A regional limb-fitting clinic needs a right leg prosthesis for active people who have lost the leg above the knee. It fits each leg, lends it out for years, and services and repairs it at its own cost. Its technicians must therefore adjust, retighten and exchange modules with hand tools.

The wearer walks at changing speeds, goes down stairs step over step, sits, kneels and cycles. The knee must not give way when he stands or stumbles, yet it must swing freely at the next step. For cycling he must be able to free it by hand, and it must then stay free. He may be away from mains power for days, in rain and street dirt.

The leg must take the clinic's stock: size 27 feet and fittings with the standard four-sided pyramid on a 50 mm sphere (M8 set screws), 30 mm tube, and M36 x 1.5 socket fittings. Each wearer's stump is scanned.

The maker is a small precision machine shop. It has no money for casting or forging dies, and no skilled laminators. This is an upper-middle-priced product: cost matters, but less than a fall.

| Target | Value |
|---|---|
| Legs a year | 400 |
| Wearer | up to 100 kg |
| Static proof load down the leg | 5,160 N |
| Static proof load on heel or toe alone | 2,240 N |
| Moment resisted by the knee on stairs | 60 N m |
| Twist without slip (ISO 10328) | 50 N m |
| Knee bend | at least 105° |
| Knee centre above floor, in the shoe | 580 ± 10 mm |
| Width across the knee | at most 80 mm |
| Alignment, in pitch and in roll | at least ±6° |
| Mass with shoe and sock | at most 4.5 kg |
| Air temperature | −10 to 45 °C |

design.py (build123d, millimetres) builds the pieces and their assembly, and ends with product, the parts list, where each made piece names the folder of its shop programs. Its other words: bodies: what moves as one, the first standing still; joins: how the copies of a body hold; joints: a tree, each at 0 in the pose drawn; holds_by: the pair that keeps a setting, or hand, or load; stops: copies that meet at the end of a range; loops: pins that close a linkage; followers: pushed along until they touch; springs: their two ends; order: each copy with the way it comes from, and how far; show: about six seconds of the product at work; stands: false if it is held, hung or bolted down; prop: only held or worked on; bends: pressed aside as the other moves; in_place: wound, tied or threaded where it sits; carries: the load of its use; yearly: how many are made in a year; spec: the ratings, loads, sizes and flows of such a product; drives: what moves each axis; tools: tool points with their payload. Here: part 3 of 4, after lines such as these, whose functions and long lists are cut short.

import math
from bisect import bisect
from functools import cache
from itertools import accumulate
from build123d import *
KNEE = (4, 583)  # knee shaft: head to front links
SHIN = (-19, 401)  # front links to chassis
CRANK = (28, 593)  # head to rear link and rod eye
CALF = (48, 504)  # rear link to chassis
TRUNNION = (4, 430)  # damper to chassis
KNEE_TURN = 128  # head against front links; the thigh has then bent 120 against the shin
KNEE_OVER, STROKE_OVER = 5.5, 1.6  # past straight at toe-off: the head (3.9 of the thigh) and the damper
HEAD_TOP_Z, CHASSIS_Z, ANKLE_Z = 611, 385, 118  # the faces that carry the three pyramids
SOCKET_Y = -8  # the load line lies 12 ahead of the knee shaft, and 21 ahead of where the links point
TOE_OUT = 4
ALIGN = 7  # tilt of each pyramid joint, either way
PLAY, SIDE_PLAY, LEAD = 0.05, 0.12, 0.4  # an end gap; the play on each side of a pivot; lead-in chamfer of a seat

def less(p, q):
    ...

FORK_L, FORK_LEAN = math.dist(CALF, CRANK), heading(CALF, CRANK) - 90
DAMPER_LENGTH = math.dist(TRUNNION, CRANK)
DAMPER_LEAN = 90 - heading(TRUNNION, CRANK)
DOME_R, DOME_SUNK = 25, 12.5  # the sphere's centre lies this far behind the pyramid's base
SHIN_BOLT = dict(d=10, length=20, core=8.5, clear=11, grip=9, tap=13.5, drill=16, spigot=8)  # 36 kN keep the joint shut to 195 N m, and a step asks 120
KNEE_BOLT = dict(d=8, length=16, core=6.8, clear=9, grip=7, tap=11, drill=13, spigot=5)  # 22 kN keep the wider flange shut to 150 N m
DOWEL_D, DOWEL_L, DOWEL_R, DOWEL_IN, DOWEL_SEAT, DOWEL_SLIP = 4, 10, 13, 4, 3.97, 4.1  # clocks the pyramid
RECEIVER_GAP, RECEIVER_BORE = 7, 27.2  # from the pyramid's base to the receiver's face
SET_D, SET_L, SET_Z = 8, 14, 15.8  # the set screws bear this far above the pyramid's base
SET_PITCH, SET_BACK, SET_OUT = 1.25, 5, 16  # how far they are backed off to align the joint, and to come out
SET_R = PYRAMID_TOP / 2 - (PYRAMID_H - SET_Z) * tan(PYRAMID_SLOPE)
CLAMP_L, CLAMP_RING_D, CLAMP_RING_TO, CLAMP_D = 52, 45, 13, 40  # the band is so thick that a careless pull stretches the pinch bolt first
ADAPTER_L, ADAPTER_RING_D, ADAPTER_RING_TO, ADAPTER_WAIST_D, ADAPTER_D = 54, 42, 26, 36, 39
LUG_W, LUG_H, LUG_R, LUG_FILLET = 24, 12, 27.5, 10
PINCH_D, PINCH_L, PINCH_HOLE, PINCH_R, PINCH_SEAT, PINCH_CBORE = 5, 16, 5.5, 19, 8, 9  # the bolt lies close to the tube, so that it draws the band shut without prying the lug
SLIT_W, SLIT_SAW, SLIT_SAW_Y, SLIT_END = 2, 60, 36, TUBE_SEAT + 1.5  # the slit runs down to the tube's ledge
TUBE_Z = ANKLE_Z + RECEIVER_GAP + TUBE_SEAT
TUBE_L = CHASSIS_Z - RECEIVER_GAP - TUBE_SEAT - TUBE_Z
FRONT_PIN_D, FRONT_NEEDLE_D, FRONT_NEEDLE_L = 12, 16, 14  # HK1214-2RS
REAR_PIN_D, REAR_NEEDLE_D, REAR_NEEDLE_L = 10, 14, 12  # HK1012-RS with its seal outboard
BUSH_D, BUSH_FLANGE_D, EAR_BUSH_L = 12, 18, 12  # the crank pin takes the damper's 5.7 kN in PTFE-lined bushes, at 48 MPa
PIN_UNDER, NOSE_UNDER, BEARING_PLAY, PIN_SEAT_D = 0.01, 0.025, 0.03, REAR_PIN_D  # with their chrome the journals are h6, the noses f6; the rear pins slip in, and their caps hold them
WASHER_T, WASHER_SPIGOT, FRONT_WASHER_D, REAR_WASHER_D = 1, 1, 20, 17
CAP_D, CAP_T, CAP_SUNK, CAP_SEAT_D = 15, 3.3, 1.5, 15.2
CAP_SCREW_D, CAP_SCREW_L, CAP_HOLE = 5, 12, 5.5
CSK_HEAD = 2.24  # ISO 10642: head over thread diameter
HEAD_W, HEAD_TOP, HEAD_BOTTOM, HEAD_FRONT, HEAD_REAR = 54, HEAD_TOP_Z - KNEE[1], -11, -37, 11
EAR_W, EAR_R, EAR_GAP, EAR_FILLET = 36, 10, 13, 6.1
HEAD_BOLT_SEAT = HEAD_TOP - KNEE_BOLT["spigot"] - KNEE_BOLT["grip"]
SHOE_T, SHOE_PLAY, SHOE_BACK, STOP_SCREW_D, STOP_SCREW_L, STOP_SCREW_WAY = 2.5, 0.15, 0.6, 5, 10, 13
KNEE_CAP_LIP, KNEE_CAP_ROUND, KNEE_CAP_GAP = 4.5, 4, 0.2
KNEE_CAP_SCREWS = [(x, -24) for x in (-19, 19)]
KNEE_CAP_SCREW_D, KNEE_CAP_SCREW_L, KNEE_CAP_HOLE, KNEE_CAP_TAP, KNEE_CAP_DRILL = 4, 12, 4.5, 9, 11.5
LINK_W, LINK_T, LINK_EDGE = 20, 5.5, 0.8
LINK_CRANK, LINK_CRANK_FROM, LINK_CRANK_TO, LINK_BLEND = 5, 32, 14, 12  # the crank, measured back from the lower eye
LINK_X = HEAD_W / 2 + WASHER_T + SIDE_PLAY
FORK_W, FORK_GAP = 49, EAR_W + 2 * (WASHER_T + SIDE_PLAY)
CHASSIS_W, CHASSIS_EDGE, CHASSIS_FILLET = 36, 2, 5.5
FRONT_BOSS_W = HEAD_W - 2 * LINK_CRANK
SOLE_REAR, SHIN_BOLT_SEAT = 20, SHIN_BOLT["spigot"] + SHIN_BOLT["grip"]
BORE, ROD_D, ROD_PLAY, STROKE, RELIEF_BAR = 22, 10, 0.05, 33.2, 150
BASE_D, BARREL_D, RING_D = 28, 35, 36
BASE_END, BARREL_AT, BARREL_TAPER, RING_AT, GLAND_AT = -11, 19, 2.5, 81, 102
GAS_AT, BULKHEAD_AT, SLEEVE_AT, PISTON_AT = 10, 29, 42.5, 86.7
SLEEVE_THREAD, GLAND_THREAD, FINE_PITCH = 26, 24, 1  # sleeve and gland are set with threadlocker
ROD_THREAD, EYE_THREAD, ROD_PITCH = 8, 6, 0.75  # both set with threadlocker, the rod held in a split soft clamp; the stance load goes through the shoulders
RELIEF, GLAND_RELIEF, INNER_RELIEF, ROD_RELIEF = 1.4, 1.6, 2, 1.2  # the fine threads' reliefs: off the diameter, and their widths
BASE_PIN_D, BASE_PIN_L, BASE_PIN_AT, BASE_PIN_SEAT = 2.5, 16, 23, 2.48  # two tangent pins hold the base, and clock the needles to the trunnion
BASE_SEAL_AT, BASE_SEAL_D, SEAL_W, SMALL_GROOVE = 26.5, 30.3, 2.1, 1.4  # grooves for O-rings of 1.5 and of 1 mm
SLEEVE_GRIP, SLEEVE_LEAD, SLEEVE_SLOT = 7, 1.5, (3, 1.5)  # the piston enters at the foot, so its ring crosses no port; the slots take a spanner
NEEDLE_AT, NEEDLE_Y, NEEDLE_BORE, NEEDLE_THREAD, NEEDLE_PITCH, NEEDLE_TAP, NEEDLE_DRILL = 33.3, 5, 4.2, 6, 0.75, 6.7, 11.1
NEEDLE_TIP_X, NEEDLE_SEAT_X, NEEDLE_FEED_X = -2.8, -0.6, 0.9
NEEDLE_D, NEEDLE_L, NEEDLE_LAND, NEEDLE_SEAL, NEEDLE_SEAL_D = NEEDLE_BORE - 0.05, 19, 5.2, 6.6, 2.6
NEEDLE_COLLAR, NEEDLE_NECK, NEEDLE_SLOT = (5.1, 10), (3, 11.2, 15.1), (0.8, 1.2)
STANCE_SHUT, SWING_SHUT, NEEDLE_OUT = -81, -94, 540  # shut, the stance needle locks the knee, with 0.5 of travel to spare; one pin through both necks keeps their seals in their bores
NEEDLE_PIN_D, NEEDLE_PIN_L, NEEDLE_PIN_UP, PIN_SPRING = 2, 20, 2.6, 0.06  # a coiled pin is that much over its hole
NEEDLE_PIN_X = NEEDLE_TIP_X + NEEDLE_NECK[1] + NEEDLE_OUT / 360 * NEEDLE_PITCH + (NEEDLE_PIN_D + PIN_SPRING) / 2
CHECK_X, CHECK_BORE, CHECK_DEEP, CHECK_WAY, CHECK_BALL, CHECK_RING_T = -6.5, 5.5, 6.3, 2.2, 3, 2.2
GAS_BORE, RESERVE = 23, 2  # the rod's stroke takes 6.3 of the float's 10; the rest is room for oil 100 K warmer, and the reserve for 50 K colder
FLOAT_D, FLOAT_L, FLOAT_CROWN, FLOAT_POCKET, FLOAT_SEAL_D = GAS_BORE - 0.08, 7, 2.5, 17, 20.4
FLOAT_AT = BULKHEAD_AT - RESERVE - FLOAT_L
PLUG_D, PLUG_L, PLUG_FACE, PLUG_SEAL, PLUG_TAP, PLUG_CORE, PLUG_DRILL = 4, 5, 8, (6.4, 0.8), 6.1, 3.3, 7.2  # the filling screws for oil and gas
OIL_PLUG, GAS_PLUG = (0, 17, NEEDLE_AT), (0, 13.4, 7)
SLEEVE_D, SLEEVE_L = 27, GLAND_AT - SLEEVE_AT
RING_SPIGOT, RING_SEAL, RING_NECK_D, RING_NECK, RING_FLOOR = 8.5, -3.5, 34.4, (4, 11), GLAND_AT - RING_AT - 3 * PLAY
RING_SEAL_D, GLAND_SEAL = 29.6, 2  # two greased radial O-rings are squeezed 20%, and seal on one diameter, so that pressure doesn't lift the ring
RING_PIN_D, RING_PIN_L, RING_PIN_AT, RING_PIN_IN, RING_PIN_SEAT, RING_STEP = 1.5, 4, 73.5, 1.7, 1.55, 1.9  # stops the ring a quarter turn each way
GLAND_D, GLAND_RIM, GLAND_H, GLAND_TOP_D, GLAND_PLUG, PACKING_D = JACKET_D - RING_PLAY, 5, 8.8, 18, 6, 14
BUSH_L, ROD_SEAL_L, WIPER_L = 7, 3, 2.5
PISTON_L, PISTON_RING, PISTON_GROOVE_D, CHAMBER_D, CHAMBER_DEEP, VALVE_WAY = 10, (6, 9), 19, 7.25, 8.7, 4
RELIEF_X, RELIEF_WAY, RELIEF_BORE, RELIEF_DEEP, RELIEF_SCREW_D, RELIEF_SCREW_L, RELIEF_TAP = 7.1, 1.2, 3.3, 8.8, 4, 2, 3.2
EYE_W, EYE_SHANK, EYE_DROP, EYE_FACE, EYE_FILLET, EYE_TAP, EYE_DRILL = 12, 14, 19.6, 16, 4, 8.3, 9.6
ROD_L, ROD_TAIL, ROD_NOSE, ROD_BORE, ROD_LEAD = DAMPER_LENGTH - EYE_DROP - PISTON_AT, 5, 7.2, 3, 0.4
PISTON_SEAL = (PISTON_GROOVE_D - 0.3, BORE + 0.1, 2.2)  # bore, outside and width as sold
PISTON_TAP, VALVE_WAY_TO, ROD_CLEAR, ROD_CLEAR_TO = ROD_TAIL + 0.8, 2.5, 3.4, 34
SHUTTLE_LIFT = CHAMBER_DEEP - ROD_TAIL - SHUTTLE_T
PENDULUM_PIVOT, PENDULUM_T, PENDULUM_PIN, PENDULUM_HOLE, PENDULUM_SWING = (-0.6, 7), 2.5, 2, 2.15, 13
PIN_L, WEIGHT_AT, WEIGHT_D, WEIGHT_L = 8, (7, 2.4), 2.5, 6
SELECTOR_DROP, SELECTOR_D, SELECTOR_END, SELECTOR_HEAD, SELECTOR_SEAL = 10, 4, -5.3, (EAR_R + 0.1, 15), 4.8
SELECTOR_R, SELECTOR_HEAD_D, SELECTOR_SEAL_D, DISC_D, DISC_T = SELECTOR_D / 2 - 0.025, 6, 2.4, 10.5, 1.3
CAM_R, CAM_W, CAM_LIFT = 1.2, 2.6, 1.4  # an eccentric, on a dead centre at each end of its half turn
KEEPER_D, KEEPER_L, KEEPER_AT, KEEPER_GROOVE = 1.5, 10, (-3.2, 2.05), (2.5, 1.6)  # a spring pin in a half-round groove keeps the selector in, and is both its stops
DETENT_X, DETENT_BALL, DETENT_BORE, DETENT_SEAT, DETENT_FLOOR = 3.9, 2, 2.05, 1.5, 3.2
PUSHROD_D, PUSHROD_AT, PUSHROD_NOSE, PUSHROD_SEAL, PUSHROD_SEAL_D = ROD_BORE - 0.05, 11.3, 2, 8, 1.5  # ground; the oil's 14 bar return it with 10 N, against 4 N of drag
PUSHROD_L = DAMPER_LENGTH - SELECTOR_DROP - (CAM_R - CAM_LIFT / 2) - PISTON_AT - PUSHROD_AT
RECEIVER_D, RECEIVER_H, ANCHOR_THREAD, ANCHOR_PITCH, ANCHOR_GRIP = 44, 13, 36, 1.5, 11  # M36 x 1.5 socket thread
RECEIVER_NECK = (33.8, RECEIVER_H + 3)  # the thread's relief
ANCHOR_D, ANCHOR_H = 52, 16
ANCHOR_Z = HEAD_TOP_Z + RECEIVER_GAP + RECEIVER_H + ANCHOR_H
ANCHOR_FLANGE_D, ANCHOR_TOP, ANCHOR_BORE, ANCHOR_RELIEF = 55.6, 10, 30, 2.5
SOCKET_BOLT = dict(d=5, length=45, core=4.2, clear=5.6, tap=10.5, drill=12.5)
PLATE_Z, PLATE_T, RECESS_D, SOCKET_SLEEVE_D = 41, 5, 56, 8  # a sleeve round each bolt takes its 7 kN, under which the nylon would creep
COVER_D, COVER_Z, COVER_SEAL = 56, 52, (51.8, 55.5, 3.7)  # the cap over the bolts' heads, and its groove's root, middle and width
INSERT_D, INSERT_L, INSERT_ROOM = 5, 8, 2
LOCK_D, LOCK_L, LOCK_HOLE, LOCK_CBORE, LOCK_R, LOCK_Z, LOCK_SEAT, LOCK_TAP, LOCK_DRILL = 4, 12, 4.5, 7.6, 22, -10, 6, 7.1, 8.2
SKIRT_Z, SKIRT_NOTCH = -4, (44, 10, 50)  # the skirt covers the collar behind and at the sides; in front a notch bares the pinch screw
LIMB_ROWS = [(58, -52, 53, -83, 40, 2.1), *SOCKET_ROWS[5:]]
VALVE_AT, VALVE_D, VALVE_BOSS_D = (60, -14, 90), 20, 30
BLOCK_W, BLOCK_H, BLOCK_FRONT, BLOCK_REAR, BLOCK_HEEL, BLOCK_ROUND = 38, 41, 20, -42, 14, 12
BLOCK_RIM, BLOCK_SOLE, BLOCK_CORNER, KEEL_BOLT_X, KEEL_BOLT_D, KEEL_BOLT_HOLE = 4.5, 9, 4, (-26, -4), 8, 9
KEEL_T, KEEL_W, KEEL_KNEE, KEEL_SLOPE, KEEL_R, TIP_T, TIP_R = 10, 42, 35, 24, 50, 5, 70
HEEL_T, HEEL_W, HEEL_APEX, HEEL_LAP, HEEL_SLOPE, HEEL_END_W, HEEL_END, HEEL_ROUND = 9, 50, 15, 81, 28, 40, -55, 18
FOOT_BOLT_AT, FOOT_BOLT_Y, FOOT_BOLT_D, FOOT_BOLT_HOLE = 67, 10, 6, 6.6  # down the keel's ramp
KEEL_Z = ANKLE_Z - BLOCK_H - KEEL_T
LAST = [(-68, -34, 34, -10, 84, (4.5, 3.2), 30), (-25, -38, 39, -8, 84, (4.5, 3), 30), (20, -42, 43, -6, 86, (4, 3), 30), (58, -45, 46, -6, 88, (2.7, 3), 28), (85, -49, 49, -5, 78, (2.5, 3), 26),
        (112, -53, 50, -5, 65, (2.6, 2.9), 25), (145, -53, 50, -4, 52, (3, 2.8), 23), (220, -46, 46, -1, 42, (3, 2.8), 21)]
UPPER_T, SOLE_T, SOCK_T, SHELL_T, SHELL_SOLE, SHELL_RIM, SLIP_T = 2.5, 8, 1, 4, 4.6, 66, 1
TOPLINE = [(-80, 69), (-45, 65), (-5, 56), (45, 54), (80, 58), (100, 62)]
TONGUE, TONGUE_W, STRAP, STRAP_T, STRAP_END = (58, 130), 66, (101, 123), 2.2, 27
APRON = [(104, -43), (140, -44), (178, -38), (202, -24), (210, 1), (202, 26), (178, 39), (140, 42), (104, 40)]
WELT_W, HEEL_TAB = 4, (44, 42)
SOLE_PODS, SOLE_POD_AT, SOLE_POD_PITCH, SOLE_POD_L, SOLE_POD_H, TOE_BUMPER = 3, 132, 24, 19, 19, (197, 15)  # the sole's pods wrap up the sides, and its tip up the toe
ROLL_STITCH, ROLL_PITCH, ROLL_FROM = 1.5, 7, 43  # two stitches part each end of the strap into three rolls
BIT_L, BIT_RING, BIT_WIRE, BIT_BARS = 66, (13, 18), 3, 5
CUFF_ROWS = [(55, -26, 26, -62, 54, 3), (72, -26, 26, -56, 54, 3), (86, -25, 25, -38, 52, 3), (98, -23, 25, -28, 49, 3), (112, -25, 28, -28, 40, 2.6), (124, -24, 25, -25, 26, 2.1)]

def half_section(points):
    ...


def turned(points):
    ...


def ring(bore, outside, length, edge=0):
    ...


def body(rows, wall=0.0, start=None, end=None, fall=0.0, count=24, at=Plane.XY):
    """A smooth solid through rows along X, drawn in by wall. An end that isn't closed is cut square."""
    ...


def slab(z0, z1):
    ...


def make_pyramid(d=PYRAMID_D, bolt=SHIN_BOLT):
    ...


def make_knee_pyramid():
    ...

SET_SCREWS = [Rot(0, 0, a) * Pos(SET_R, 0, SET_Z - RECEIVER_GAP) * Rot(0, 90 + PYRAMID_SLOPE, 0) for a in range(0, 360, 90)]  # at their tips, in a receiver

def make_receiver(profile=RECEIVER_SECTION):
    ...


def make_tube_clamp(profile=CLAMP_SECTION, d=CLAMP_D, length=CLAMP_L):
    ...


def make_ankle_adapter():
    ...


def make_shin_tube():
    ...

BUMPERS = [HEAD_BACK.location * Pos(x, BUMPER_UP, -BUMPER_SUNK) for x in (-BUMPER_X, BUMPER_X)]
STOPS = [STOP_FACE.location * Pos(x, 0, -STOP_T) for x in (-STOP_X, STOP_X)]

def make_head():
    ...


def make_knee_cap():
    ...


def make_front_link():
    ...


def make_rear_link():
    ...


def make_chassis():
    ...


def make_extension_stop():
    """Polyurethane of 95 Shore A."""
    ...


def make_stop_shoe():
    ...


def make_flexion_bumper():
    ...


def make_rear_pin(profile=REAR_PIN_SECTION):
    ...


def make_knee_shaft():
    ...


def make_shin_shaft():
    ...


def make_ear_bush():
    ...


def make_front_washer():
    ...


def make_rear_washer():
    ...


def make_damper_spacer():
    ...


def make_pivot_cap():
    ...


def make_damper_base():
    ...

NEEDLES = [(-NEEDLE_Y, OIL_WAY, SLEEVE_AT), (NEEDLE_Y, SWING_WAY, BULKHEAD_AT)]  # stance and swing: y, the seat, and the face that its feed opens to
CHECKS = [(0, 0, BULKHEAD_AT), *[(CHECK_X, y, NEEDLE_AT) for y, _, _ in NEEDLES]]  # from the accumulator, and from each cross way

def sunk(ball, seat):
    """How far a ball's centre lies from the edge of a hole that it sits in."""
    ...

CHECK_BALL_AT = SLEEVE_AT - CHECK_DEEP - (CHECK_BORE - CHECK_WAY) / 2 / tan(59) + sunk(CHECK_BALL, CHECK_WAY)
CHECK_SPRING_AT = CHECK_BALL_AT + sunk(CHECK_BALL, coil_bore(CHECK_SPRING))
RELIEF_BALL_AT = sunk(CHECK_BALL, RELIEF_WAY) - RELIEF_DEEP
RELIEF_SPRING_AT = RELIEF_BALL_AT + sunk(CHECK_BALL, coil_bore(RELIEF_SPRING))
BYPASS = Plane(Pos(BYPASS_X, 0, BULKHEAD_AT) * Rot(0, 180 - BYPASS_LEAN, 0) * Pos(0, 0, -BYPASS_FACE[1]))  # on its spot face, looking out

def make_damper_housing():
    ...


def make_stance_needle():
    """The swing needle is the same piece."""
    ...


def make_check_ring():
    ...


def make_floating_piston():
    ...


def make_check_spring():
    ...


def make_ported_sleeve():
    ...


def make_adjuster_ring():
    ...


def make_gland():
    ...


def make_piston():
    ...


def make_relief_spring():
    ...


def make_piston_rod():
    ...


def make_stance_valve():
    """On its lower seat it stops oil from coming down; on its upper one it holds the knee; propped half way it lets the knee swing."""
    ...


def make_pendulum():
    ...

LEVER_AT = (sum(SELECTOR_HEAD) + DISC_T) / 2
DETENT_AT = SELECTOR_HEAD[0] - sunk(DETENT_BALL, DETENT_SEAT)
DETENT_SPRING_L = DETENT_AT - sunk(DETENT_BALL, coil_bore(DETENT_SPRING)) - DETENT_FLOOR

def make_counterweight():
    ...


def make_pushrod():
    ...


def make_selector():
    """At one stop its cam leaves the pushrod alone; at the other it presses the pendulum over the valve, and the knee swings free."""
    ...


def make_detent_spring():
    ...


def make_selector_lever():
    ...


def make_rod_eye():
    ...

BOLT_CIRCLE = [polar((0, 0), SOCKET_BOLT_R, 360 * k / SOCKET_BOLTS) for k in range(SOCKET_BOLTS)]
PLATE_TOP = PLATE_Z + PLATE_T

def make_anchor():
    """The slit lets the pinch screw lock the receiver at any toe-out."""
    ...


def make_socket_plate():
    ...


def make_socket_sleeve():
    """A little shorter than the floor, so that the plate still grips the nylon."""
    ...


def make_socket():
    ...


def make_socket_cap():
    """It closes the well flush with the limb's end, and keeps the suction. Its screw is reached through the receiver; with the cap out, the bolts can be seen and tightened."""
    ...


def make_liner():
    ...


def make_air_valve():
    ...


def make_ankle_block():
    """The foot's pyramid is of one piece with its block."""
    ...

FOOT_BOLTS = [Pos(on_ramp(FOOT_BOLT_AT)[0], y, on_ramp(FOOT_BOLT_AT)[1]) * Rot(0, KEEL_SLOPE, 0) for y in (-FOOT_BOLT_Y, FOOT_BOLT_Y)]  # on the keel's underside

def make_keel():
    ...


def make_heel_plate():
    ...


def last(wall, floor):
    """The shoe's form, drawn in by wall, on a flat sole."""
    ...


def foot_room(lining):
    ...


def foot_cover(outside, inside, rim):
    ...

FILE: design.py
def make_foot_shell():
    return foot_cover(last(UPPER_T + SOCK_T + 0.3, SOLE_T + SOCK_T), foot_room(0), SHELL_RIM)


def make_foot_sock():
    """The slippery sock between leaves and shell"""
    return foot_cover(foot_room(0), foot_room(SLIP_T), SHELL_RIM - 2)


def make_sock():
    cuff = lambda wall: body(CUFF_ROWS, wall, count=14, at=Plane((0, 0, 0), x_dir=(0, 0, 1), z_dir=(-1, 0, 0)))
    with BuildPart() as sock:
        add([last(UPPER_T + 0.1, SOLE_T), cuff(0)])
        add([last(UPPER_T + 0.1 + SOCK_T, SOLE_T + SOCK_T), cuff(SOCK_T)], mode=Mode.SUBTRACT)
    return sock.part


def make_shoe():
    with BuildPart() as trim:
        with BuildSketch(Plane.XY.offset(STRAP_END)):
            with BuildLine() as seam:  # the moccasin seam round the apron
                Spline(*APRON)
            trace(seam.line, WELT_W)
            with Locations((sum(STRAP) / 2, 0)):
                Rectangle(STRAP[1] - STRAP[0], 140)
                with GridLocations(ROLL_PITCH, 2 * ROLL_FROM + 30, 2, 2):
                    Rectangle(ROLL_STITCH, 30, mode=Mode.SUBTRACT)
        extrude(amount=70)
        with Locations((LAST[0][0], 0, 0)):  # the sole, and its tab up the heel
            Box(40, *HEEL_TAB, align=(Align.CENTER, Align.CENTER, Align.MIN))
        with Locations(*[(SOLE_POD_AT + k * SOLE_POD_PITCH, 0, 0) for k in range(SOLE_PODS)]):
            Box(SOLE_POD_L, 140, SOLE_POD_H, align=(Align.CENTER, Align.CENTER, Align.MIN))
        with Locations((TOE_BUMPER[0], 0, 0)):
            Box(40, 140, TOE_BUMPER[1], align=(Align.MIN, Align.CENTER, Align.MIN))
        add(slab(0, SOLE_T))
        add(last(-STRAP_T, 0), mode=Mode.INTERSECT)
    with BuildPart() as mouth:
        with BuildSketch(Plane.XZ):
            with BuildLine():
                Spline(*TOPLINE)
                Polyline(TOPLINE[-1], (TOPLINE[-1][0], 120), (TOPLINE[0][0], 120), TOPLINE[0])
            make_face()
        extrude(amount=80, both=True)
        with BuildSketch():
            with Locations((sum(TONGUE) / 2, 1)):
                RectangleRounded(TONGUE[1] - TONGUE[0], TONGUE_W, 26)
        extrude(amount=130, mode=Mode.SUBTRACT)
    with BuildPart() as shoe:
        add([last(0, 1), trim.part])
        add([last(UPPER_T, SOLE_T), mouth.part], mode=Mode.SUBTRACT)
    return shoe.part


def make_shoe_bit():
    """Two bars between two rings, lying on the strap."""
    span = BIT_L - BIT_RING[0]
    with BuildPart() as bit:
        with BuildSketch(Plane((sum(STRAP) / 2, -2, STRAP_END))):
            with GridLocations(BIT_BARS, 1, 2, 1):
                Rectangle(BIT_WIRE, span)
            with GridLocations(1, span, 1, 2):
                RectangleRounded(BIT_RING[1], BIT_RING[0], 5)
                RectangleRounded(BIT_RING[1] - 2 * BIT_WIRE, BIT_RING[0] - 2 * BIT_WIRE, 2, mode=Mode.SUBTRACT)
        extrude(amount=60)
        add(last(-STRAP_T - BIT_WIRE, 0), mode=Mode.INTERSECT)
        add(last(-STRAP_T, 0), mode=Mode.SUBTRACT)
    return bit.part


# ================================================================ standard parts
def screw(profile, top, key, deep):
    with BuildPart() as part:
        revolve(half_section(profile), Axis.Z)
        with BuildSketch(Plane.XY.offset(top)):
            RegularPolygon(key / 2, 6, major_radius=False)
        extrude(amount=-deep, mode=Mode.SUBTRACT)
    return part.part


def make_cap_screw(d, length):
    head, key = {4: (7, 3), 5: (8.5, 4), 8: (13, 6), 10: (16, 8)}[d]
    return screw([(0, -length), (d / 2, -length, 0.5), (d / 2, 0), (head / 2, 0), (head / 2, d, d / 10), (0, d)], d, key, 0.55 * d)


def make_countersunk_screw(d, length):
    r = CSK_HEAD * d / 2
    return screw([(0, -length), (d / 2, -length, 0.5), (d / 2, d / 2 - r), (r, 0), (0, 0)], 0, {4: 2.5, 5: 3}[d], 0.44 * d)


def make_button_screw(d, length):
    head, high, key = {4: (7.6, 2.2, 2.5), 6: (10.5, 3.3, 4)}[d]
    return screw([(0, -length), (d / 2, -length, d / 10), (d / 2, 0), (head / 2, 0), (head / 2, 0.15 * high), (0.4 * d, high, 0, -d), (0, high)], high, key, d / 3)


def make_relief_screw():
    return screw([(0, -RELIEF_SCREW_L), (RELIEF_SCREW_D / 2, -RELIEF_SCREW_L, 0.3), (RELIEF_SCREW_D / 2, 0), (0, 0)], 0, 2, RELIEF_SCREW_L)


def make_dowel(d, length):
    return turned(ring(0, d, length, d / 10))


def make_spring_pin(d, length):
    return turned(ring(0.55 * d, d + PIN_SPRING, length, 0.2))


def make_set_screw(d=SET_D, length=SET_L):
    return screw([(0, -length), (d / 2, -length, 0.6), (d / 2, 0), (0, 0)], 0, d / 2, {5: 3.9, 8: 5.4}[d])


def make_lock_nut():
    with BuildPart() as nut:
        with BuildSketch():
            RegularPolygon(5, 6, major_radius=False)
        extrude(amount=5.2)
        Cylinder(4.7, 7, align=(Align.CENTER, Align.CENTER, Align.MIN))
        Hole(FOOT_BOLT_D / 2)
    return nut.part


def make_o_ring(bore, cord):
    with BuildPart() as seal:
        Torus((bore + cord) / 2, cord / 2)
    return seal.part


def make_ball(d):
    with BuildPart() as ball:
        Sphere(d / 2)
    return ball.part


# ================================================================ places
def across(point, x=0.0, side=1):
    """On a pivot, x out from the middle on that side, with z pointing outward."""
    return Pos(side * x, *point) * Rot(0, side * 90, 0)


def pair(point, x):
    return [across(point, x, side) for side in (-1, 1)]


def station(s):
    return Pos(0, *TRUNNION) * Rot(-DAMPER_LEAN, 0, 0) * Pos(0, 0, s)


FOOT = Rot(0, 0, -90 - TOE_OUT)
PYRAMIDS = {"ankle": Pos(0, 0, ANKLE_Z) * Rot(0, 0, -TOE_OUT), "shin": Pos(0, 0, CHASSIS_Z) * Rot(0, 180, 0), "socket": Pos(0, SOCKET_Y, HEAD_TOP_Z)}
RECEIVERS = {name: place * Pos(0, 0, RECEIVER_GAP) for name, place in PYRAMIDS.items()}
SET_PLACES = [receiver * place * Pos(0, 0, SET_L) for receiver in RECEIVERS.values() for place in SET_SCREWS]
ANCHOR = Pos(0, SOCKET_Y, ANCHOR_Z)
LIMB = ANCHOR * Pos(0, 0, LIMB_ROWS[0][0])
FLIP, ALONG_X, ALONG_Y = Rot(180, 0, 0), Rot(0, 90, 0), Rot(-90, 0, 0)
CAP_PLACES = [*pair(KNEE, LINK_X + LINK_T - CAP_SUNK), *pair(SHIN, LINK_X - LINK_CRANK + LINK_T - CAP_SUNK), *[p for pivot in (CRANK, CALF, TRUNNION) for p in pair(pivot, FORK_W / 2 - CAP_SUNK)]]
LINK_PLACES = [Plane((side * LINK_X, *KNEE), x_dir=(0, *less(SHIN, KNEE)), z_dir=(side, 0, 0)).location for side in (-1, 1)]
CHECK_PLACES = [station(0) * Pos(x, y, 0) for x, y, _ in CHECKS]
STANCE_NEEDLE, SWING_NEEDLE = (station(NEEDLE_AT) * Pos(NEEDLE_TIP_X, y, 0) * ALONG_X for y, _, _ in NEEDLES)
PLUGS = [station(0) * Pos(*point) * ALONG_Y for point in (OIL_PLUG, GAS_PLUG)]
RELIEF_VALVES = [station(PISTON_AT) * Pos(RELIEF_X, 0, 0), station(0) * BYPASS.location]
SELECTOR = station(DAMPER_LENGTH - SELECTOR_DROP) * ALONG_Y
DETENTS = [SELECTOR * Pos(x, 0, 0) for x in (-DETENT_X, DETENT_X)]
PENDULUM = station(PISTON_AT) * Plane.YZ.location
PUSHROD = station(PISTON_AT + PUSHROD_AT)

if __name__ == "__main__":
    set_screw, pinch_bolt, keel_bolt, dowel = make_set_screw(), make_cap_screw(PINCH_D, PINCH_L), make_cap_screw(KEEL_BOLT_D, 20), make_dowel(DOWEL_D, DOWEL_L)
    front_link, rear_pin, bumper, ear_bush = make_front_link(), make_rear_pin(), make_flexion_bumper(), make_ear_bush()
    front_needles = turned(ring(FRONT_PIN_D + BEARING_PLAY, FRONT_NEEDLE_D, FRONT_NEEDLE_L, 0.5))
    rear_needles = turned(ring(REAR_PIN_D + BEARING_PLAY, REAR_NEEDLE_D, REAR_NEEDLE_L, 0.5))
    front_washer, rear_washer, spacer, cap = make_front_washer(), make_rear_washer(), make_damper_spacer(), make_pivot_cap()

    cap_screw, knee_cap_screw = make_countersunk_screw(CAP_SCREW_D, CAP_SCREW_L), make_countersunk_screw(KNEE_CAP_SCREW_D, KNEE_CAP_SCREW_L)
    stop, stop_shoe, stop_screw = make_extension_stop(), make_stop_shoe(), make_set_screw(STOP_SCREW_D, STOP_SCREW_L)
    socket_bolt, socket_sleeve, lock_screw = make_cap_screw(SOCKET_BOLT["d"], SOCKET_BOLT["length"]), make_socket_sleeve(), make_cap_screw(LOCK_D, LOCK_L)
    relief_spring, relief_screw, ring_seal = make_relief_spring(), make_relief_screw(), make_o_ring(29.5, 1.5)
    foot_screw, foot_nut, plug, plug_seal = make_button_screw(FOOT_BOLT_D, 25), make_lock_nut(), make_button_screw(PLUG_D, PLUG_L), make_o_ring(PLUG_D, 1)
    needle, small_seal, base_pin = make_stance_needle(), make_o_ring(2.5, 1), make_dowel(BASE_PIN_D, BASE_PIN_L)
    ball, check_spring, check_ring, detent_ball, detent_spring = make_ball(CHECK_BALL), make_check_spring(), make_check_ring(), make_ball(DETENT_BALL), make_detent_spring()
    assembly = Compound(children=[
        FOOT * make_shoe(),  # Shoe-1
        FOOT * make_shoe_bit(),  # Shoe bit-1
        FOOT * make_sock(),  # Sock-1
        FOOT * make_foot_shell(),  # Foot shell-1
        FOOT * make_foot_sock(),  # Foot sock-1
        FOOT * make_keel(),  # Keel-1
        FOOT * make_heel_plate(),  # Heel plate-1
        *[FOOT * place * Pos(0, 0, -HEEL_T) * FLIP * foot_screw for place in FOOT_BOLTS],  # Foot screw
        *[FOOT * place * Pos(0, 0, KEEL_T) * foot_nut for place in FOOT_BOLTS],  # Foot nut
        FOOT * Pos(0, 0, ANKLE_Z - BLOCK_H) * make_ankle_block(),  # Ankle block-1
        *[FOOT * Pos(x, 0, KEEL_Z) * FLIP * keel_bolt for x in KEEL_BOLT_X],  # Keel bolt
        PYRAMIDS["shin"] * make_pyramid(),  # Pyramid-1
        PYRAMIDS["socket"] * make_knee_pyramid(),  # Knee pyramid-1
        *[PYRAMIDS[name] * Pos(0, DOWEL_R, DOWEL_IN - DOWEL_L) * dowel for name in ("shin", "socket")],  # Dowel
        PYRAMIDS["shin"] * Pos(0, 0, -SHIN_BOLT_SEAT) * FLIP * make_cap_screw(SHIN_BOLT["d"], SHIN_BOLT["length"]),  # Shin bolt-1
        PYRAMIDS["socket"] * Pos(0, 0, HEAD_BOLT_SEAT - HEAD_TOP) * FLIP * make_cap_screw(KNEE_BOLT["d"], KNEE_BOLT["length"]),  # Pyramid bolt-1
        *[place * set_screw for place in SET_PLACES],  # Set screw
        RECEIVERS["ankle"] * make_ankle_adapter(),  # Ankle adapter-1
        Pos(0, 0, TUBE_Z) * make_shin_tube(),  # Shin tube-1
        RECEIVERS["shin"] * make_tube_clamp(),  # Tube clamp-1
        *[RECEIVERS[name] * Pos(PINCH_SEAT, PINCH_R, length - LUG_H / 2) * ALONG_X * pinch_bolt for name, length in (("ankle", ADAPTER_L), ("shin", CLAMP_L))],  # Pinch bolt
        Pos(0, 0, CHASSIS_Z) * make_chassis(),  # Chassis-1
        *[place * front_link for place in LINK_PLACES],  # Front link
        Pos(0, *CALF) * Rot(FORK_LEAN, 0, 0) * make_rear_link(),  # Rear link-1
        Pos(0, *KNEE) * make_head(),  # Head-1
        Pos(0, *KNEE) * make_knee_cap(),  # Knee cap-1
        *[Pos(x, KNEE[0] + y, KNEE[1] - KNEE_CAP_LIP) * FLIP * knee_cap_screw for x, y in KNEE_CAP_SCREWS],  # Knee cap screw
        *[Pos(0, *KNEE) * place * bumper for place in BUMPERS],  # Flexion bumper
        *[Pos(0, *KNEE) * place * stop for place in STOPS],  # Extension stop
        *[Pos(0, *KNEE) * place * Pos(0, 0, -SHOE_T) * stop_shoe for place in STOPS],  # Stop shoe
        *[Pos(0, *KNEE) * place * Pos(0, 0, -SHOE_T - STOP_SCREW_L) * FLIP * stop_screw for place in STOPS],  # Stop screw
        across(KNEE) * make_knee_shaft(),  # Knee shaft-1
        across(SHIN) * make_shin_shaft(),  # Shin shaft-1
        *[across(pivot) * rear_pin for pivot in (CRANK, CALF, TRUNNION)],  # Rear pin
        *[place * front_needles for pivot, w in ((KNEE, HEAD_W), (SHIN, FRONT_BOSS_W)) for place in pair(pivot, w / 2 - WASHER_SPIGOT - FRONT_NEEDLE_L)],  # Front bearing
        *[place * rear_needles for pivot, x in ((CALF, CHASSIS_W / 2 - WASHER_SPIGOT), (TRUNNION, REAR_NEEDLE_L)) for place in pair(pivot, x - REAR_NEEDLE_L)],  # Rear bearing
        *[place * ear_bush for place in pair(CRANK, EAR_W / 2)],  # Ear bush
        across(CRANK, -EYE_W / 2) * turned(ring(REAR_PIN_D + BEARING_PLAY, BUSH_D + 0.04, EYE_W, 0.4)),  # Eye bush-1
        *[place * front_washer for place in pair(KNEE, HEAD_W / 2) + pair(SHIN, FRONT_BOSS_W / 2)],  # Front washer
        *[place * rear_washer for place in pair(CALF, CHASSIS_W / 2)],  # Rear washer
        *[place * spacer for place in pair(TRUNNION, REAR_NEEDLE_L)],  # Damper spacer
        *[place * cap for place in CAP_PLACES],  # Pivot cap
        *[place * Pos(0, 0, CAP_T) * cap_screw for place in CAP_PLACES],  # Cap screw
        station(0) * make_damper_base(),  # Damper base-1
        station(BASE_SEAL_AT) * make_o_ring(27.5, 1.5),  # Base seal-1
        *[station(BASE_PIN_AT) * Pos(-BASE_PIN_L / 2, y, 0) * ALONG_X * base_pin for y in (-BASE_D / 2, BASE_D / 2)],  # Base pin
        station(FLOAT_AT) * make_floating_piston(),  # Floating piston-1
        station(FLOAT_AT + FLOAT_L / 2) * make_o_ring(20.3, 1.5),  # Float seal-1
        station(0) * make_damper_housing(),  # Damper housing-1
        *[place * plug for place in PLUGS],  # Filling screw
        *[place * Pos(0, 0, -PLUG_SEAL[1] / 2) * plug_seal for place in PLUGS],  # Filling seal
        STANCE_NEEDLE * needle,  # Stance needle-1
        SWING_NEEDLE * needle,  # Swing needle-1
        station(NEEDLE_AT + NEEDLE_PIN_UP) * Pos(NEEDLE_PIN_X, -NEEDLE_PIN_L / 2, 0) * ALONG_Y * make_spring_pin(NEEDLE_PIN_D, NEEDLE_PIN_L),  # Needle pin-1
        *[place * Pos(0, 0, z) * small_seal for place, z in ((STANCE_NEEDLE, NEEDLE_SEAL), (SELECTOR, SELECTOR_SEAL), (SWING_NEEDLE, NEEDLE_SEAL))],  # Small seal
        *[place * Pos(0, 0, CHECK_BALL_AT) * ball for place in CHECK_PLACES],  # Check ball
        *[place * Pos(0, 0, CHECK_SPRING_AT) * check_spring for place in CHECK_PLACES],  # Check spring
        *[place * Pos(0, 0, SLEEVE_AT - CHECK_RING_T) * check_ring for place in CHECK_PLACES],  # Check ring
        station(SLEEVE_AT) * make_ported_sleeve(),  # Ported sleeve-1
        station(SLEEVE_AT + SLEEVE_GRIP + INNER_RELIEF / 2) * make_o_ring(24.5, 1),  # Sleeve seal-1
        station(RING_PIN_AT) * Pos(0, RING_PIN_IN - SLEEVE_D / 2 - RING_PIN_L, 0) * ALONG_Y * make_dowel(RING_PIN_D, RING_PIN_L),  # Ring pin-1
        station(RING_AT + PLAY) * make_adjuster_ring(),  # Adjuster ring-1
        *[station(s) * ring_seal for s in (RING_AT + PLAY + RING_SEAL, GLAND_AT + GLAND_SEAL)],  # Ring seal
        station(GLAND_AT) * make_gland(),  # Gland-1
        station(GLAND_AT - GLAND_PLUG) * turned(ring(ROD_D, PACKING_D + 0.05, BUSH_L, 0.3)),  # Rod bush-1
        station(GLAND_AT - GLAND_PLUG + BUSH_L) * turned(ring(ROD_D - 0.3, PACKING_D + 0.3, ROD_SEAL_L)),  # Rod seal-1
        station(GLAND_AT + GLAND_H - WIPER_L) * turned(ring(ROD_D - 0.2, PACKING_D + 0.1, WIPER_L)),  # Wiper-1
        station(PISTON_AT) * make_piston_rod(),  # Piston rod-1
        station(PISTON_AT) * make_piston(),  # Piston-1
        station(PISTON_AT - (sum(PISTON_RING) + PISTON_SEAL[2]) / 2) * turned(ring(*PISTON_SEAL)),  # Piston ring-1
        *[place * Pos(0, 0, RELIEF_BALL_AT) * ball for place in RELIEF_VALVES],  # Relief ball
        *[place * Pos(0, 0, RELIEF_SPRING_AT) * relief_spring for place in RELIEF_VALVES],  # Relief spring
        *[place * relief_screw for place in RELIEF_VALVES],  # Relief screw
        station(PISTON_AT - CHAMBER_DEEP) * make_stance_valve(),  # Stance valve-1
        PENDULUM * make_pendulum(),  # Pendulum-1
        PENDULUM * Pos(*WEIGHT_AT, -WEIGHT_L / 2) * make_counterweight(),  # Counterweight-1
        PENDULUM * Pos(*PENDULUM_PIVOT, -PIN_L / 2) * make_spring_pin(PENDULUM_PIN, PIN_L),  # Pendulum pin-1
        PUSHROD * make_pushrod(),  # Pushrod-1
        PUSHROD * Pos(0, 0, PUSHROD_L - PUSHROD_SEAL) * make_o_ring(PUSHROD_SEAL_D, 1),  # Pushrod seal-1
        station(DAMPER_LENGTH) * make_rod_eye(),  # Rod eye-1
        SELECTOR * make_selector(),  # Selector-1
        station(DAMPER_LENGTH - SELECTOR_DROP) * Pos(-KEEPER_L / 2, *KEEPER_AT) * ALONG_X * make_spring_pin(KEEPER_D, KEEPER_L),  # Keeper pin-1
        *[place * Pos(0, 0, DETENT_FLOOR) * detent_spring for place in DETENTS],  # Detent spring
        *[place * Pos(0, 0, DETENT_AT) * detent_ball for place in DETENTS],  # Detent ball
        SELECTOR * Pos(0, -SELECTOR_HEAD_D / 2, LEVER_AT) * make_selector_lever(),  # Selector lever-1
        RECEIVERS["socket"] * make_receiver(),  # Socket receiver-1
        ANCHOR * make_anchor(),  # Anchor-1
        ANCHOR * Pos(LOCK_SEAT, -LOCK_R, LOCK_Z) * ALONG_X * lock_screw,  # Anchor screw-1
        ANCHOR * Pos(0, 0, PLATE_Z) * make_socket_plate(),  # Socket plate-1
        *[ANCHOR * Pos(*point, PLATE_TOP) * socket_bolt for point in BOLT_CIRCLE],  # Socket bolt
        *[ANCHOR * Pos(*point, ANCHOR_TOP) * socket_sleeve for point in BOLT_CIRCLE],  # Socket sleeve
        ANCHOR * Pos(0, 0, PLATE_Z) * FLIP * lock_screw,  # Plate screw-1
        ANCHOR * Pos(0, 0, PLATE_TOP) * FLIP * turned([(r, z - INSERT_L) for r, z, *_ in ring(LOCK_D, INSERT_D, INSERT_L)]),  # Insert-1
        ANCHOR * Pos(0, 0, COVER_SEAL[1]) * make_o_ring(51, 3),  # Socket seal-1
        ANCHOR * make_socket_cap(),  # Socket cap-1
        ANCHOR * make_socket(),  # Socket-1
        ANCHOR * Pos(*VALVE_AT) * ALONG_X * make_air_valve(),  # Air valve-1
        ANCHOR * make_liner(),  # Liner-1
    ])


# ================================================================ product
def copies(name, *numbers):
    return [f"{name}-{n}" for n in numbers]


def at(place):
    return [round(v, 3) for v in place.position]


def way(place, local=(0, 0, 1)):
    return [round(v, 5) for v in (place * Pos(*local)).position - place.position]


def made(name, material, finish, *threads, **more):
    return {name: {"folder": name.lower().replace(" ", "_"), "material": material, "finish": finish, **({"threads": list(threads)} if threads else {}), **more}}


def thread(male, d, pitch, z0, z1):
    return {"male": male, "d": d, "pitch": pitch, "from": [0, 0, z0], "to": [0, 0, z1]}


def tapped(place, d, pitch, z0, z1):
    return {"male": False, "d": d, "pitch": pitch, "from": at(place * Pos(0, 0, z0)), "to": at(place * Pos(0, 0, z1))}


def put(names, direction, travel):
    return {"put": names if isinstance(names, list) else [names], "from": direction, "travel": travel}


def both_sides(name, first, travel=15):
    return [put(f"{name}-{first}", LEFT, travel), put(f"{name}-{first + 1}", RIGHT, travel)]


def capped(first):
    return [*both_sides("Pivot cap", first), *both_sides("Cap screw", first, 20)]


def set_screws(first):
    return [put(f"Set screw-{first + k}", way(SET_PLACES[first + k - 1]), 20) for k in range(4)]


def alignment(name, first, on, moves, receiver, pyramid, **more):
    """A pyramid joint: its four set screws are backed off, then the receiver tilts on the dome, or lifts off it to change a module."""
    screws = range(first, first + 4)
    return [*[{"name": f"set screw {n}", "type": "screw", "on": receiver, "moves": f"set screw {n}", "at": at(SET_PLACES[n - 1]), "axis": way(SET_PLACES[n - 1]), "pitch": SET_PITCH,
               "range": [0, 360 * SET_OUT / SET_PITCH], "comes_out": True} for n in screws],
            {"name": f"{name} alignment", "type": "ball", "on": on, "moves": moves, "at": at(PYRAMIDS[name] * Pos(0, 0, -DOME_SUNK)), "axis": UP, "range": [-ALIGN, ALIGN],
             "after": {f"set screw {n}": 360 * SET_BACK / SET_PITCH for n in screws}, "holds_by": [f"Set screw-{first}", pyramid], "lifts_off": True, **more}]


def pivot(name, on, moves, point, **more):
    return {"name": name, "type": "hinge", "on": on, "moves": moves, "at": [0, *point], "axis": [-1, 0, 0], **more}


UP, DOWN, LEFT, RIGHT, FRONT, BACK = [0, 0, 1], [0, 0, -1], [-1, 0, 0], [1, 0, 0], [0, -1, 0], [0, 1, 0]
OUT, IN, AFT, FORE = (way(station(0), local) for local in (UP, DOWN, BACK, FRONT))
ALLOY, STAINLESS, BLACK = "aluminium 7075-T6", "stainless steel 303", "#17181b anodised"
PIN_STEEL, ACETAL = "case-hardening steel 16MnCr5", "acetal (POM)"
HARD_STAINLESS = "stainless steel 420"
TITANIUM, FOOT_UNIT = "titanium Ti-6Al-4V", "carbon spring foot with titanium pyramid, size 27, ISO 10328 P5"
SET_THREADS = [tapped(place, SET_D, SET_PITCH, RECEIVER_BORE / 2 - SET_R, SET_L) for place in SET_SCREWS]
NEEDLE_THREADS = [thread(True, NEEDLE_THREAD, NEEDLE_PITCH, NEEDLE_NECK[2], NEEDLE_L)]
FOOT_PARTS = ["Ankle block-1", "Keel-1", "Heel plate-1", *[c for name in ("Keel bolt", "Foot screw", "Foot nut") for c in copies(name, 1, 2)]]
WEARER_KG = 100
FOOT_NEWTONS, PROOF_NEWTONS = 2240, 5160  # the static proof loads for that wearer: on heel or toe alone, and down the leg

product = {
    "name": "Above-knee leg prosthesis with a four-bar hydraulic knee",
    "yearly": 400,  # a high-activity leg, each with a socket of its own
    "pieces": {
        **made("Socket", "PA12", "#24262a plastic"),
        **made("Socket cap", "PA12", "#24262a plastic"),
        **made("Socket plate", ALLOY, BLACK),
        **made("Socket sleeve", ALLOY, "aluminium"),
        **made("Anchor", ALLOY, "#303236 anodised", thread(False, ANCHOR_THREAD, ANCHOR_PITCH, -ANCHOR_H, SKIRT_Z)),
        **made("Knee pyramid", HARD_STAINLESS, "stainless steel"),
        **made("Pyramid", HARD_STAINLESS, "stainless steel"),
        **made("Head", ALLOY, BLACK),
        **made("Knee cap", "TPU", "black plastic"),
        **made("Front link", ALLOY, BLACK),
        **made("Rear link", ALLOY, BLACK),
        **made("Chassis", ALLOY, BLACK),
        **made("Extension stop", "TPU", "black plastic"),
        **made("Stop shoe", "stainless steel 304", "stainless steel"),
        **made("Flexion bumper", "rubber NBR", "black rubber"),
        **made("Knee shaft", PIN_STEEL, "chrome"),
        **made("Shin shaft", PIN_STEEL, "chrome"),
        **made("Rear pin", PIN_STEEL, "chrome"),
        **made("Front washer", ACETAL, "black plastic"),
        **made("Rear washer", ACETAL, "black plastic"),
        **made("Damper spacer", ACETAL, "black plastic"),
        **made("Pivot cap", ALLOY, "aluminium"),
        **made("Damper base", ALLOY, BLACK),
        **made("Damper housing", ALLOY, BLACK, thread(False, SLEEVE_THREAD, FINE_PITCH, SLEEVE_AT + INNER_RELIEF, SLEEVE_AT + SLEEVE_GRIP),
               *[tapped(Pos(BARREL_D / 2, y, NEEDLE_AT) * ALONG_X, NEEDLE_THREAD, NEEDLE_PITCH, 0, -NEEDLE_TAP) for y, _, _ in NEEDLES]),
        **made("Ported sleeve", ALLOY, "#3a3d42 anodised", thread(True, SLEEVE_THREAD, FINE_PITCH, 0, SLEEVE_GRIP), thread(False, GLAND_THREAD, FINE_PITCH, SLEEVE_L - GLAND_PLUG, SLEEVE_L)),
        **made("Adjuster ring", ALLOY, BLACK),
        **made("Gland", ALLOY, "#55595f anodised", thread(True, GLAND_THREAD, FINE_PITCH, -GLAND_PLUG, -GLAND_RELIEF)),
        **made("Floating piston", "brass C360", "brass"),
        **made("Stance needle", STAINLESS, "stainless steel", *NEEDLE_THREADS),
        **made("Swing needle", STAINLESS, "stainless steel", *NEEDLE_THREADS, folder="stance_needle"),
        **made("Relief spring", "spring steel", "steel"),
        **made("Detent spring", "stainless steel 304", "stainless steel"),
        **made("Check spring", "stainless steel 304", "stainless steel"),
        **made("Check ring", "brass C360", "brass"),
        **made("Piston rod", "alloy steel 42CrMo4", "chrome", thread(True, ROD_THREAD, ROD_PITCH, -ROD_TAIL, -ROD_RELIEF), thread(True, EYE_THREAD, ROD_PITCH, ROD_L + ROD_RELIEF, ROD_L + ROD_NOSE)),
        **made("Piston", "phosphor bronze", "bronze", thread(False, ROD_THREAD, ROD_PITCH, -PISTON_TAP, 0)),
        **made("Stance valve", STAINLESS, "stainless steel"),
        **made("Pendulum", "stainless steel 304", "stainless steel"),
        **made("Counterweight", "brass C360", "brass"),
        **made("Pushrod", STAINLESS, "stainless steel"),
        **made("Rod eye", ALLOY, "#b9bdc2 anodised", thread(False, EYE_THREAD, ROD_PITCH, -EYE_DROP, EYE_TAP - EYE_DROP)),
        **made("Selector", STAINLESS, "stainless steel"),
        **made("Selector lever", "stainless steel 304", "stainless steel"),
        **made("Tube clamp", ALLOY, BLACK),
        **made("Shin tube", ALLOY, "aluminium"),
        "Ankle adapter": {"bought": "modular tube clamp adapter, 30 mm, Ti-6Al-4V, for 125 kg", "material": TITANIUM, "finish": "titanium", "grams": 140,
                          "threads": [*SET_THREADS, tapped(Pos(0, PINCH_R, ADAPTER_L - LUG_H / 2) * ALONG_X, PINCH_D, 0.8, -SLIT_W / 2, -LUG_W / 2)]},
        "Socket receiver": {"bought": "modular pyramid receiver, M36 x 1.5, Ti-6Al-4V, for 125 kg", "material": TITANIUM, "finish": "titanium", "grams": 65,
                            "threads": [*SET_THREADS, thread(True, ANCHOR_THREAD, ANCHOR_PITCH, RECEIVER_NECK[1], RECEIVER_H + ANCHOR_GRIP)]},
        "Ankle block": {"bought": FOOT_UNIT, "material": TITANIUM, "finish": "titanium", "grams": 220},
        "Keel": {"bought": FOOT_UNIT, "material": "carbon fibre", "finish": "#1b1c1f plastic", "grams": 170},
        "Heel plate": {"bought": FOOT_UNIT, "material": "carbon fibre", "finish": "#1b1c1f plastic", "grams": 100},
        **{name: {"bought": FOOT_UNIT, "material": "alloy steel 42CrMo4", "finish": "zinc steel", "grams": grams} for name, grams in (("Keel bolt", 14), ("Foot screw", 7), ("Foot nut", 2.5))},
        "Liner": {"bought": "transfemoral seal-in liner, silicone, 3.5 mm", "material": "silicone", "finish": "#a9adb2 rubber", "grams": 380},
        "Air valve": {"bought": "suction socket expulsion valve, 20 mm", "material": "ABS", "finish": "black plastic", "grams": 6},
        "Foot shell": {"bought": "cosmetic foot shell, polyurethane foam, size 27 right", "material": "foam", "finish": "#d2a586 rubber", "grams": 190},
        "Foot sock": {"bought": "polyethylene fibre foot sock, size 27", "material": "fabric", "finish": "black fabric", "grams": 12},
        "Sock": {"bought": "knitted ankle sock", "material": "fabric", "finish": "#b9bfca fabric", "grams": 22, "prop": True},
        "Shoe": {"bought": "leather bit loafer, size 44 right", "material": "leather", "finish": "#1d2024 leather", "grams": 300, "prop": True},
        "Shoe bit": {"bought": "leather bit loafer, size 44 right", "material": "zinc", "finish": "chrome", "grams": 12, "prop": True},
        "Front bearing": {"bought": "sealed drawn-cup needle bearing HK1214-2RS, 12 x 16 x 14", "material": "bearing steel 100Cr6", "finish": "steel", "grams": 6},
        "Rear bearing": {"bought": "sealed drawn-cup needle bearing HK1012-RS, 10 x 14 x 12", "material": "bearing steel 100Cr6", "finish": "steel", "grams": 4.2},
        "Ear bush": {"bought": "flanged bush 10 x 12 x 12, PTFE on bronze", "material": "phosphor bronze", "finish": "bronze", "grams": 4},
        "Eye bush": {"bought": "plain bush 10 x 12 x 12, PTFE on bronze", "material": "phosphor bronze", "finish": "bronze", "grams": 3.2},
        "Rod bush": {"bought": "bronze bush 10 x 14 x 7", "material": "sintered bronze", "finish": "bronze", "grams": 4},
        "Rod seal": {"bought": "PTFE-faced rod seal 10 x 14 x 3, NBR", "material": "rubber NBR", "finish": "black rubber", "grams": 0.3},
        "Wiper": {"bought": "metal-cased rod wiper 10 x 14 x 2.5, NBR", "material": "rubber NBR", "finish": "black rubber", "grams": 0.3},
        "Piston ring": {"bought": "PTFE-faced piston seal ring 22 x 19 x 2.2, NBR", "material": "rubber NBR", "finish": "black rubber", "grams": 0.4},
        "Base seal": {"bought": "ORING 27.5x1.5"},
        "Float seal": {"bought": "ORING 20.3x1.5"},
        "Sleeve seal": {"bought": "ORING 24.5x1"},
        "Ring seal": {"bought": "ORING 29.5x1.5"},
        "Socket seal": {"bought": "ORING 51x3"},
        "Small seal": {"bought": "ORING 2.5x1"},
        "Pushrod seal": {"bought": "ORING 1.5x1"},
        "Filling seal": {"bought": "ORING 4x1"},
        "Check ball": {"bought": "BALL 3"},
        "Relief ball": {"bought": "BALL 3"},
        "Detent ball": {"bought": "BALL 2", "finish": "stainless steel"},
        "Relief screw": {"bought": "hollow lock screw M4 x 2", "material": "alloy steel 42CrMo4", "finish": "blackened steel", "grams": 0.1, "threads": [thread(True, RELIEF_SCREW_D, 0.7, 0, -RELIEF_SCREW_L)]},
        "Stop screw": {"bought": "ISO4026 M5x10", "finish": "blackened steel"},  # with a nylon patch, so that it can be set and stays set
        "Insert": {"bought": "INSERT M4x8"},
        "Needle pin": {"bought": "coiled spring pin ISO 8750, 2 x 20", "material": "stainless spring steel 301", "finish": "stainless steel", "grams": 0.3},
        "Keeper pin": {"bought": "coiled spring pin ISO 8750, 1.5 x 10", "material": "stainless spring steel 301", "finish": "stainless steel", "grams": 0.1},
        "Pendulum pin": {"bought": "coiled spring pin ISO 8750, 2 x 8", "material": "stainless spring steel 301", "finish": "stainless steel", "grams": 0.1},
        # every screw but the filling and stop screws is set with threadlocker; the first six sizes are of class 10.9 or 45H; the tube clamp's pinch bolt takes 6 N m, the ankle adapter's 8, the socket bolts 7, and the anchor screw 4
        **{name: {"bought": size, "finish": "zinc steel"} for name, size in {
            "Set screw": "ISO4026 M8x14", "Pinch bolt": "ISO4762 M5x16", "Pyramid bolt": "ISO4762 M8x16", "Shin bolt": "ISO4762 M10x20", "Socket bolt": "ISO4762 M5x45",
            "Anchor screw": "ISO4762 M4x12"}.items()},
        **{name: {"bought": size, "finish": "stainless steel"} for name, size in {
            "Plate screw": "ISO4762 M4x12", "Cap screw": "ISO10642 M5x12", "Knee cap screw": "ISO10642 M4x12",
            "Filling screw": "ISO7380 M4x5", "Dowel": "ISO2338 4x10", "Base pin": "ISO2338 2.5x16", "Ring pin": "ISO2338 1.5x4"}.items()},
    },

    "bodies": {
        "shin": ["Chassis-1", "Pyramid-1", "Dowel-1", "Shin bolt-1", "Rear pin-3", *copies("Front bearing", 3, 4), *copies("Front washer", 3, 4), *copies("Rear bearing", 1, 2),
                 *copies("Rear washer", 1, 2), *copies("Pivot cap", 9, 10), *copies("Cap screw", 9, 10)],
        "front links": [*copies("Front link", 1, 2), "Knee shaft-1", "Shin shaft-1", *copies("Pivot cap", 1, 2, 3, 4), *copies("Cap screw", 1, 2, 3, 4)],
        "rear link": ["Rear link-1", *copies("Rear pin", 1, 2), *copies("Pivot cap", 5, 6, 7, 8), *copies("Cap screw", 5, 6, 7, 8)],
        "head": ["Head-1", "Knee cap-1", "Knee pyramid-1", "Dowel-2", "Pyramid bolt-1",
                 *[c for name in ("Knee cap screw", "Flexion bumper", "Extension stop", "Stop shoe", "Stop screw", "Front bearing", "Front washer", "Ear bush") for c in copies(name, 1, 2)]],
        "thigh": ["Socket-1", "Socket cap-1", "Socket seal-1", "Insert-1", "Plate screw-1", "Socket plate-1", *copies("Socket bolt", *range(1, 7)), *copies("Socket sleeve", *range(1, 7)), "Anchor-1", "Anchor screw-1", "Socket receiver-1", "Air valve-1", "Liner-1"],
        "foot": [*FOOT_PARTS, "Foot sock-1", "Foot shell-1", "Sock-1", "Shoe-1", "Shoe bit-1"],
        "pylon": ["Ankle adapter-1", "Shin tube-1", "Pinch bolt-1"],
        "tube clamp": ["Tube clamp-1", "Pinch bolt-2"],
        "cylinder": ["Damper housing-1", "Damper base-1", "Base seal-1", "Needle pin-1", "Ported sleeve-1", "Sleeve seal-1", "Ring pin-1", "Gland-1", "Ring seal-2", "Rod bush-1", "Rod seal-1", "Wiper-1",
                     "Relief ball-2", "Relief spring-2", "Relief screw-2", *copies("Rear bearing", 3, 4), *[c for name in ("Damper spacer", "Base pin", "Filling screw", "Filling seal") for c in copies(name, 1, 2)],
                     *[c for name in ("Check ball", "Check spring", "Check ring") for c in copies(name, 1, 2, 3)]],
        "stance needle": ["Stance needle-1", "Small seal-1"],
        "swing needle": ["Swing needle-1", "Small seal-3"],
        "adjuster": ["Adjuster ring-1", "Ring seal-1"],
        "floating piston": ["Floating piston-1", "Float seal-1"],
        "rod": ["Piston rod-1", "Piston-1", "Piston ring-1", "Relief ball-1", "Relief spring-1", "Relief screw-1", "Pendulum pin-1", "Rod eye-1", "Eye bush-1", "Keeper pin-1", *copies("Detent spring", 1, 2)],
        "stance valve": ["Stance valve-1"],
        "pendulum": ["Pendulum-1", "Counterweight-1"],
        "pushrod": ["Pushrod-1", "Pushrod seal-1"],
        "selector": ["Selector-1", "Selector lever-1", "Small seal-2"],
        **{f"detent {n}": [f"Detent ball-{n}"] for n in (1, 2)},
        **{f"set screw {n}": [f"Set screw-{n}"] for n in range(1, 13)},
    },
    "joins": [
        ["Air valve-1", "Socket-1", "glue"], ["Insert-1", "Socket cap-1", "press"],
        *[[name, "Socket-1", "press"] for name in copies("Socket sleeve", *range(1, 7))],
        ["Liner-1", "Socket-1", "rests"],  # it is rolled on the thigh, and suction holds it in the socket
        ["Shin tube-1", "Ankle adapter-1", "clamp"],
        ["Dowel-1", "Chassis-1", "press"], ["Dowel-2", "Head-1", "press"],
        *[[f"{name}-{n}", "Head-1" if n < 3 else "Chassis-1", "press"] for name in ("Front bearing", "Front washer") for n in (1, 2, 3, 4)],
        *[[f"{name}-{n}", seat_in, "press"] for name, seat_in in (("Ear bush", "Head-1"), ("Rear bearing", "Chassis-1"), ("Rear washer", "Chassis-1")) for n in (1, 2)],
        *[[name, "Damper base-1", "press"] for name in copies("Rear bearing", 3, 4) + copies("Damper spacer", 1, 2)],
        ["Eye bush-1", "Rod eye-1", "press"], *[[name, "Head-1", "press"] for name in copies("Extension stop", 1, 2)], *[[name, "Head-1", "glue"] for name in copies("Flexion bumper", 1, 2)],
        *[[name, "Damper housing-1", "press"] for name in ("Needle pin-1", *copies("Base pin", 1, 2), *copies("Check ring", 1, 2, 3))],
        ["Ring pin-1", "Ported sleeve-1", "glue"], ["Rod bush-1", "Gland-1", "press"], ["Wiper-1", "Gland-1", "press"],
        ["Keeper pin-1", "Rod eye-1", "press"], ["Pendulum pin-1", "Piston rod-1", "press"], ["Counterweight-1", "Pendulum-1", "glue"], ["Selector lever-1", "Selector-1", "glue"],
    ],
    "joints": [
        pivot("front link", "shin", "front links", SHIN),
        pivot("knee", "front links", "head", KNEE, range=[-KNEE_OVER, KNEE_TURN], holds_by="load"),  # the wearer's thigh and weight move it
        pivot("rear link", "shin", "rear link", CALF),
        pivot("damper", "shin", "cylinder", TRUNNION),
        {"name": "stroke", "type": "slide", "on": "cylinder", "moves": "rod", "at": at(station(GLAND_AT)), "axis": IN, "range": [-STROKE_OVER, STROKE]},
        *alignment("socket", 9, "head", "thigh", "thigh", "Knee pyramid-1"),
        *alignment("shin", 5, "shin", "tube clamp", "tube clamp", "Pyramid-1", lifted=True),
        # the tube turns only when its pinch bolt is slackened
        {"name": "tube rotation", "type": "hinge", "on": "tube clamp", "moves": "pylon", "at": [0, 0, TUBE_Z + TUBE_L], "axis": UP, "holds_by": ["Tube clamp-1", "Shin tube-1"]},
        *alignment("ankle", 1, "pylon", "foot", "pylon", "Ankle block-1", lifted=True),
        {"name": "extension resistance", "type": "hinge", "on": "cylinder", "moves": "adjuster", "at": at(station(RING_AT)), "axis": OUT, "range": [-90, 90], "holds_by": ["Ring seal-2", "Adjuster ring-1"]},
        *[{"name": f"{name} resistance", "type": "screw", "on": "cylinder", "moves": f"{name} needle", "at": at(place), "axis": RIGHT, "pitch": NEEDLE_PITCH, "range": [inmost, NEEDLE_OUT], "holds_by": [seal, "Damper housing-1"]}
          for name, place, inmost, seal in (("stance", STANCE_NEEDLE, STANCE_SHUT, "Small seal-1"), ("swing", SWING_NEEDLE, SWING_SHUT, "Small seal-3"))],
        {"name": "accumulator", "type": "slide", "on": "cylinder", "moves": "floating piston", "at": at(station(FLOAT_AT)), "axis": IN, "range": [-RESERVE, FLOAT_AT - GAS_AT], "holds_by": "load"},
        {"name": "stance valve", "type": "slide", "on": "rod", "moves": "stance valve", "at": at(station(PISTON_AT)), "axis": OUT, "range": [0, SHUTTLE_LIFT], "holds_by": "load"},
        {"name": "pendulum", "type": "hinge", "on": "rod", "moves": "pendulum", "at": at(PENDULUM * Pos(*PENDULUM_PIVOT, 0)), "axis": RIGHT, "range": [0, PENDULUM_SWING]},
        {"name": "pushrod", "type": "slide", "on": "rod", "moves": "pushrod", "at": at(PUSHROD), "axis": IN, "range": [0, CAM_LIFT]},
        {"name": "selector", "type": "hinge", "on": "rod", "moves": "selector", "at": at(SELECTOR), "axis": AFT, "range": [0, 180], "holds_by": ["Detent ball-1", "Selector-1"]},
        *[{"name": f"detent {n}", "type": "slide", "on": "rod", "moves": f"detent {n}", "at": at(place * Pos(0, 0, DETENT_AT)), "axis": FORE, "range": [0, DETENT_BALL / 2 - sunk(DETENT_BALL, DETENT_SEAT)]}
          for n, place in enumerate(DETENTS, 1)],
    ],
    "loops": [{"between": ["rear link", "head"], "at": [0, *CRANK], "axis": RIGHT}, {"between": ["rod", "rear link"], "at": [0, *CRANK], "axis": RIGHT}],
    # the oil's pressure, not a spring, holds the pushrod on its cam; the pendulum also catches the stance valve's tip
    "followers": [{"joint": "pushrod", "between": ["Pushrod-1", "Selector-1"], "toward": -1}, {"joint": "pendulum", "between": ["Pendulum-1", "Pushrod-1", "Rod bush-1"], "toward": -1},
                  *[{"joint": f"detent {n}", "between": [f"Detent ball-{n}", "Selector-1"], "toward": -1} for n in (1, 2)]],
    "stops": [*[{"joint": "knee", "at": angle, "between": ["Rear link-1", "Head-1"]} for angle in (-KNEE_OVER, KNEE_TURN)],
              *[{"joint": "selector", "at": angle, "between": ["Selector-1", "Keeper pin-1"]} for angle in (0, 180)],
              *[{"joint": "extension resistance", "at": angle, "between": ["Adjuster ring-1", "Ring pin-1"]} for angle in (-90, 90)],
              *[{"joint": f"{name.lower()} resistance", "at": angle, "between": [f"{name} needle-1", meets]}
                for name, shut in (("Stance", STANCE_SHUT), ("Swing", SWING_SHUT)) for angle, meets in ((shut, "Damper housing-1"), (NEEDLE_OUT, "Needle pin-1"))]],
    "bends": [[name, "Rear link-1"] for name in copies("Extension stop", 1, 2) + copies("Flexion bumper", 1, 2)],
    "springs": [{"copy": f"Detent spring-{n}", "from": ["rod", at(place * Pos(0, 0, DETENT_FLOOR))], "to": [f"detent {n}", at(place * Pos(0, 0, DETENT_FLOOR + DETENT_SPRING_L))]} for n, place in enumerate(DETENTS, 1)],
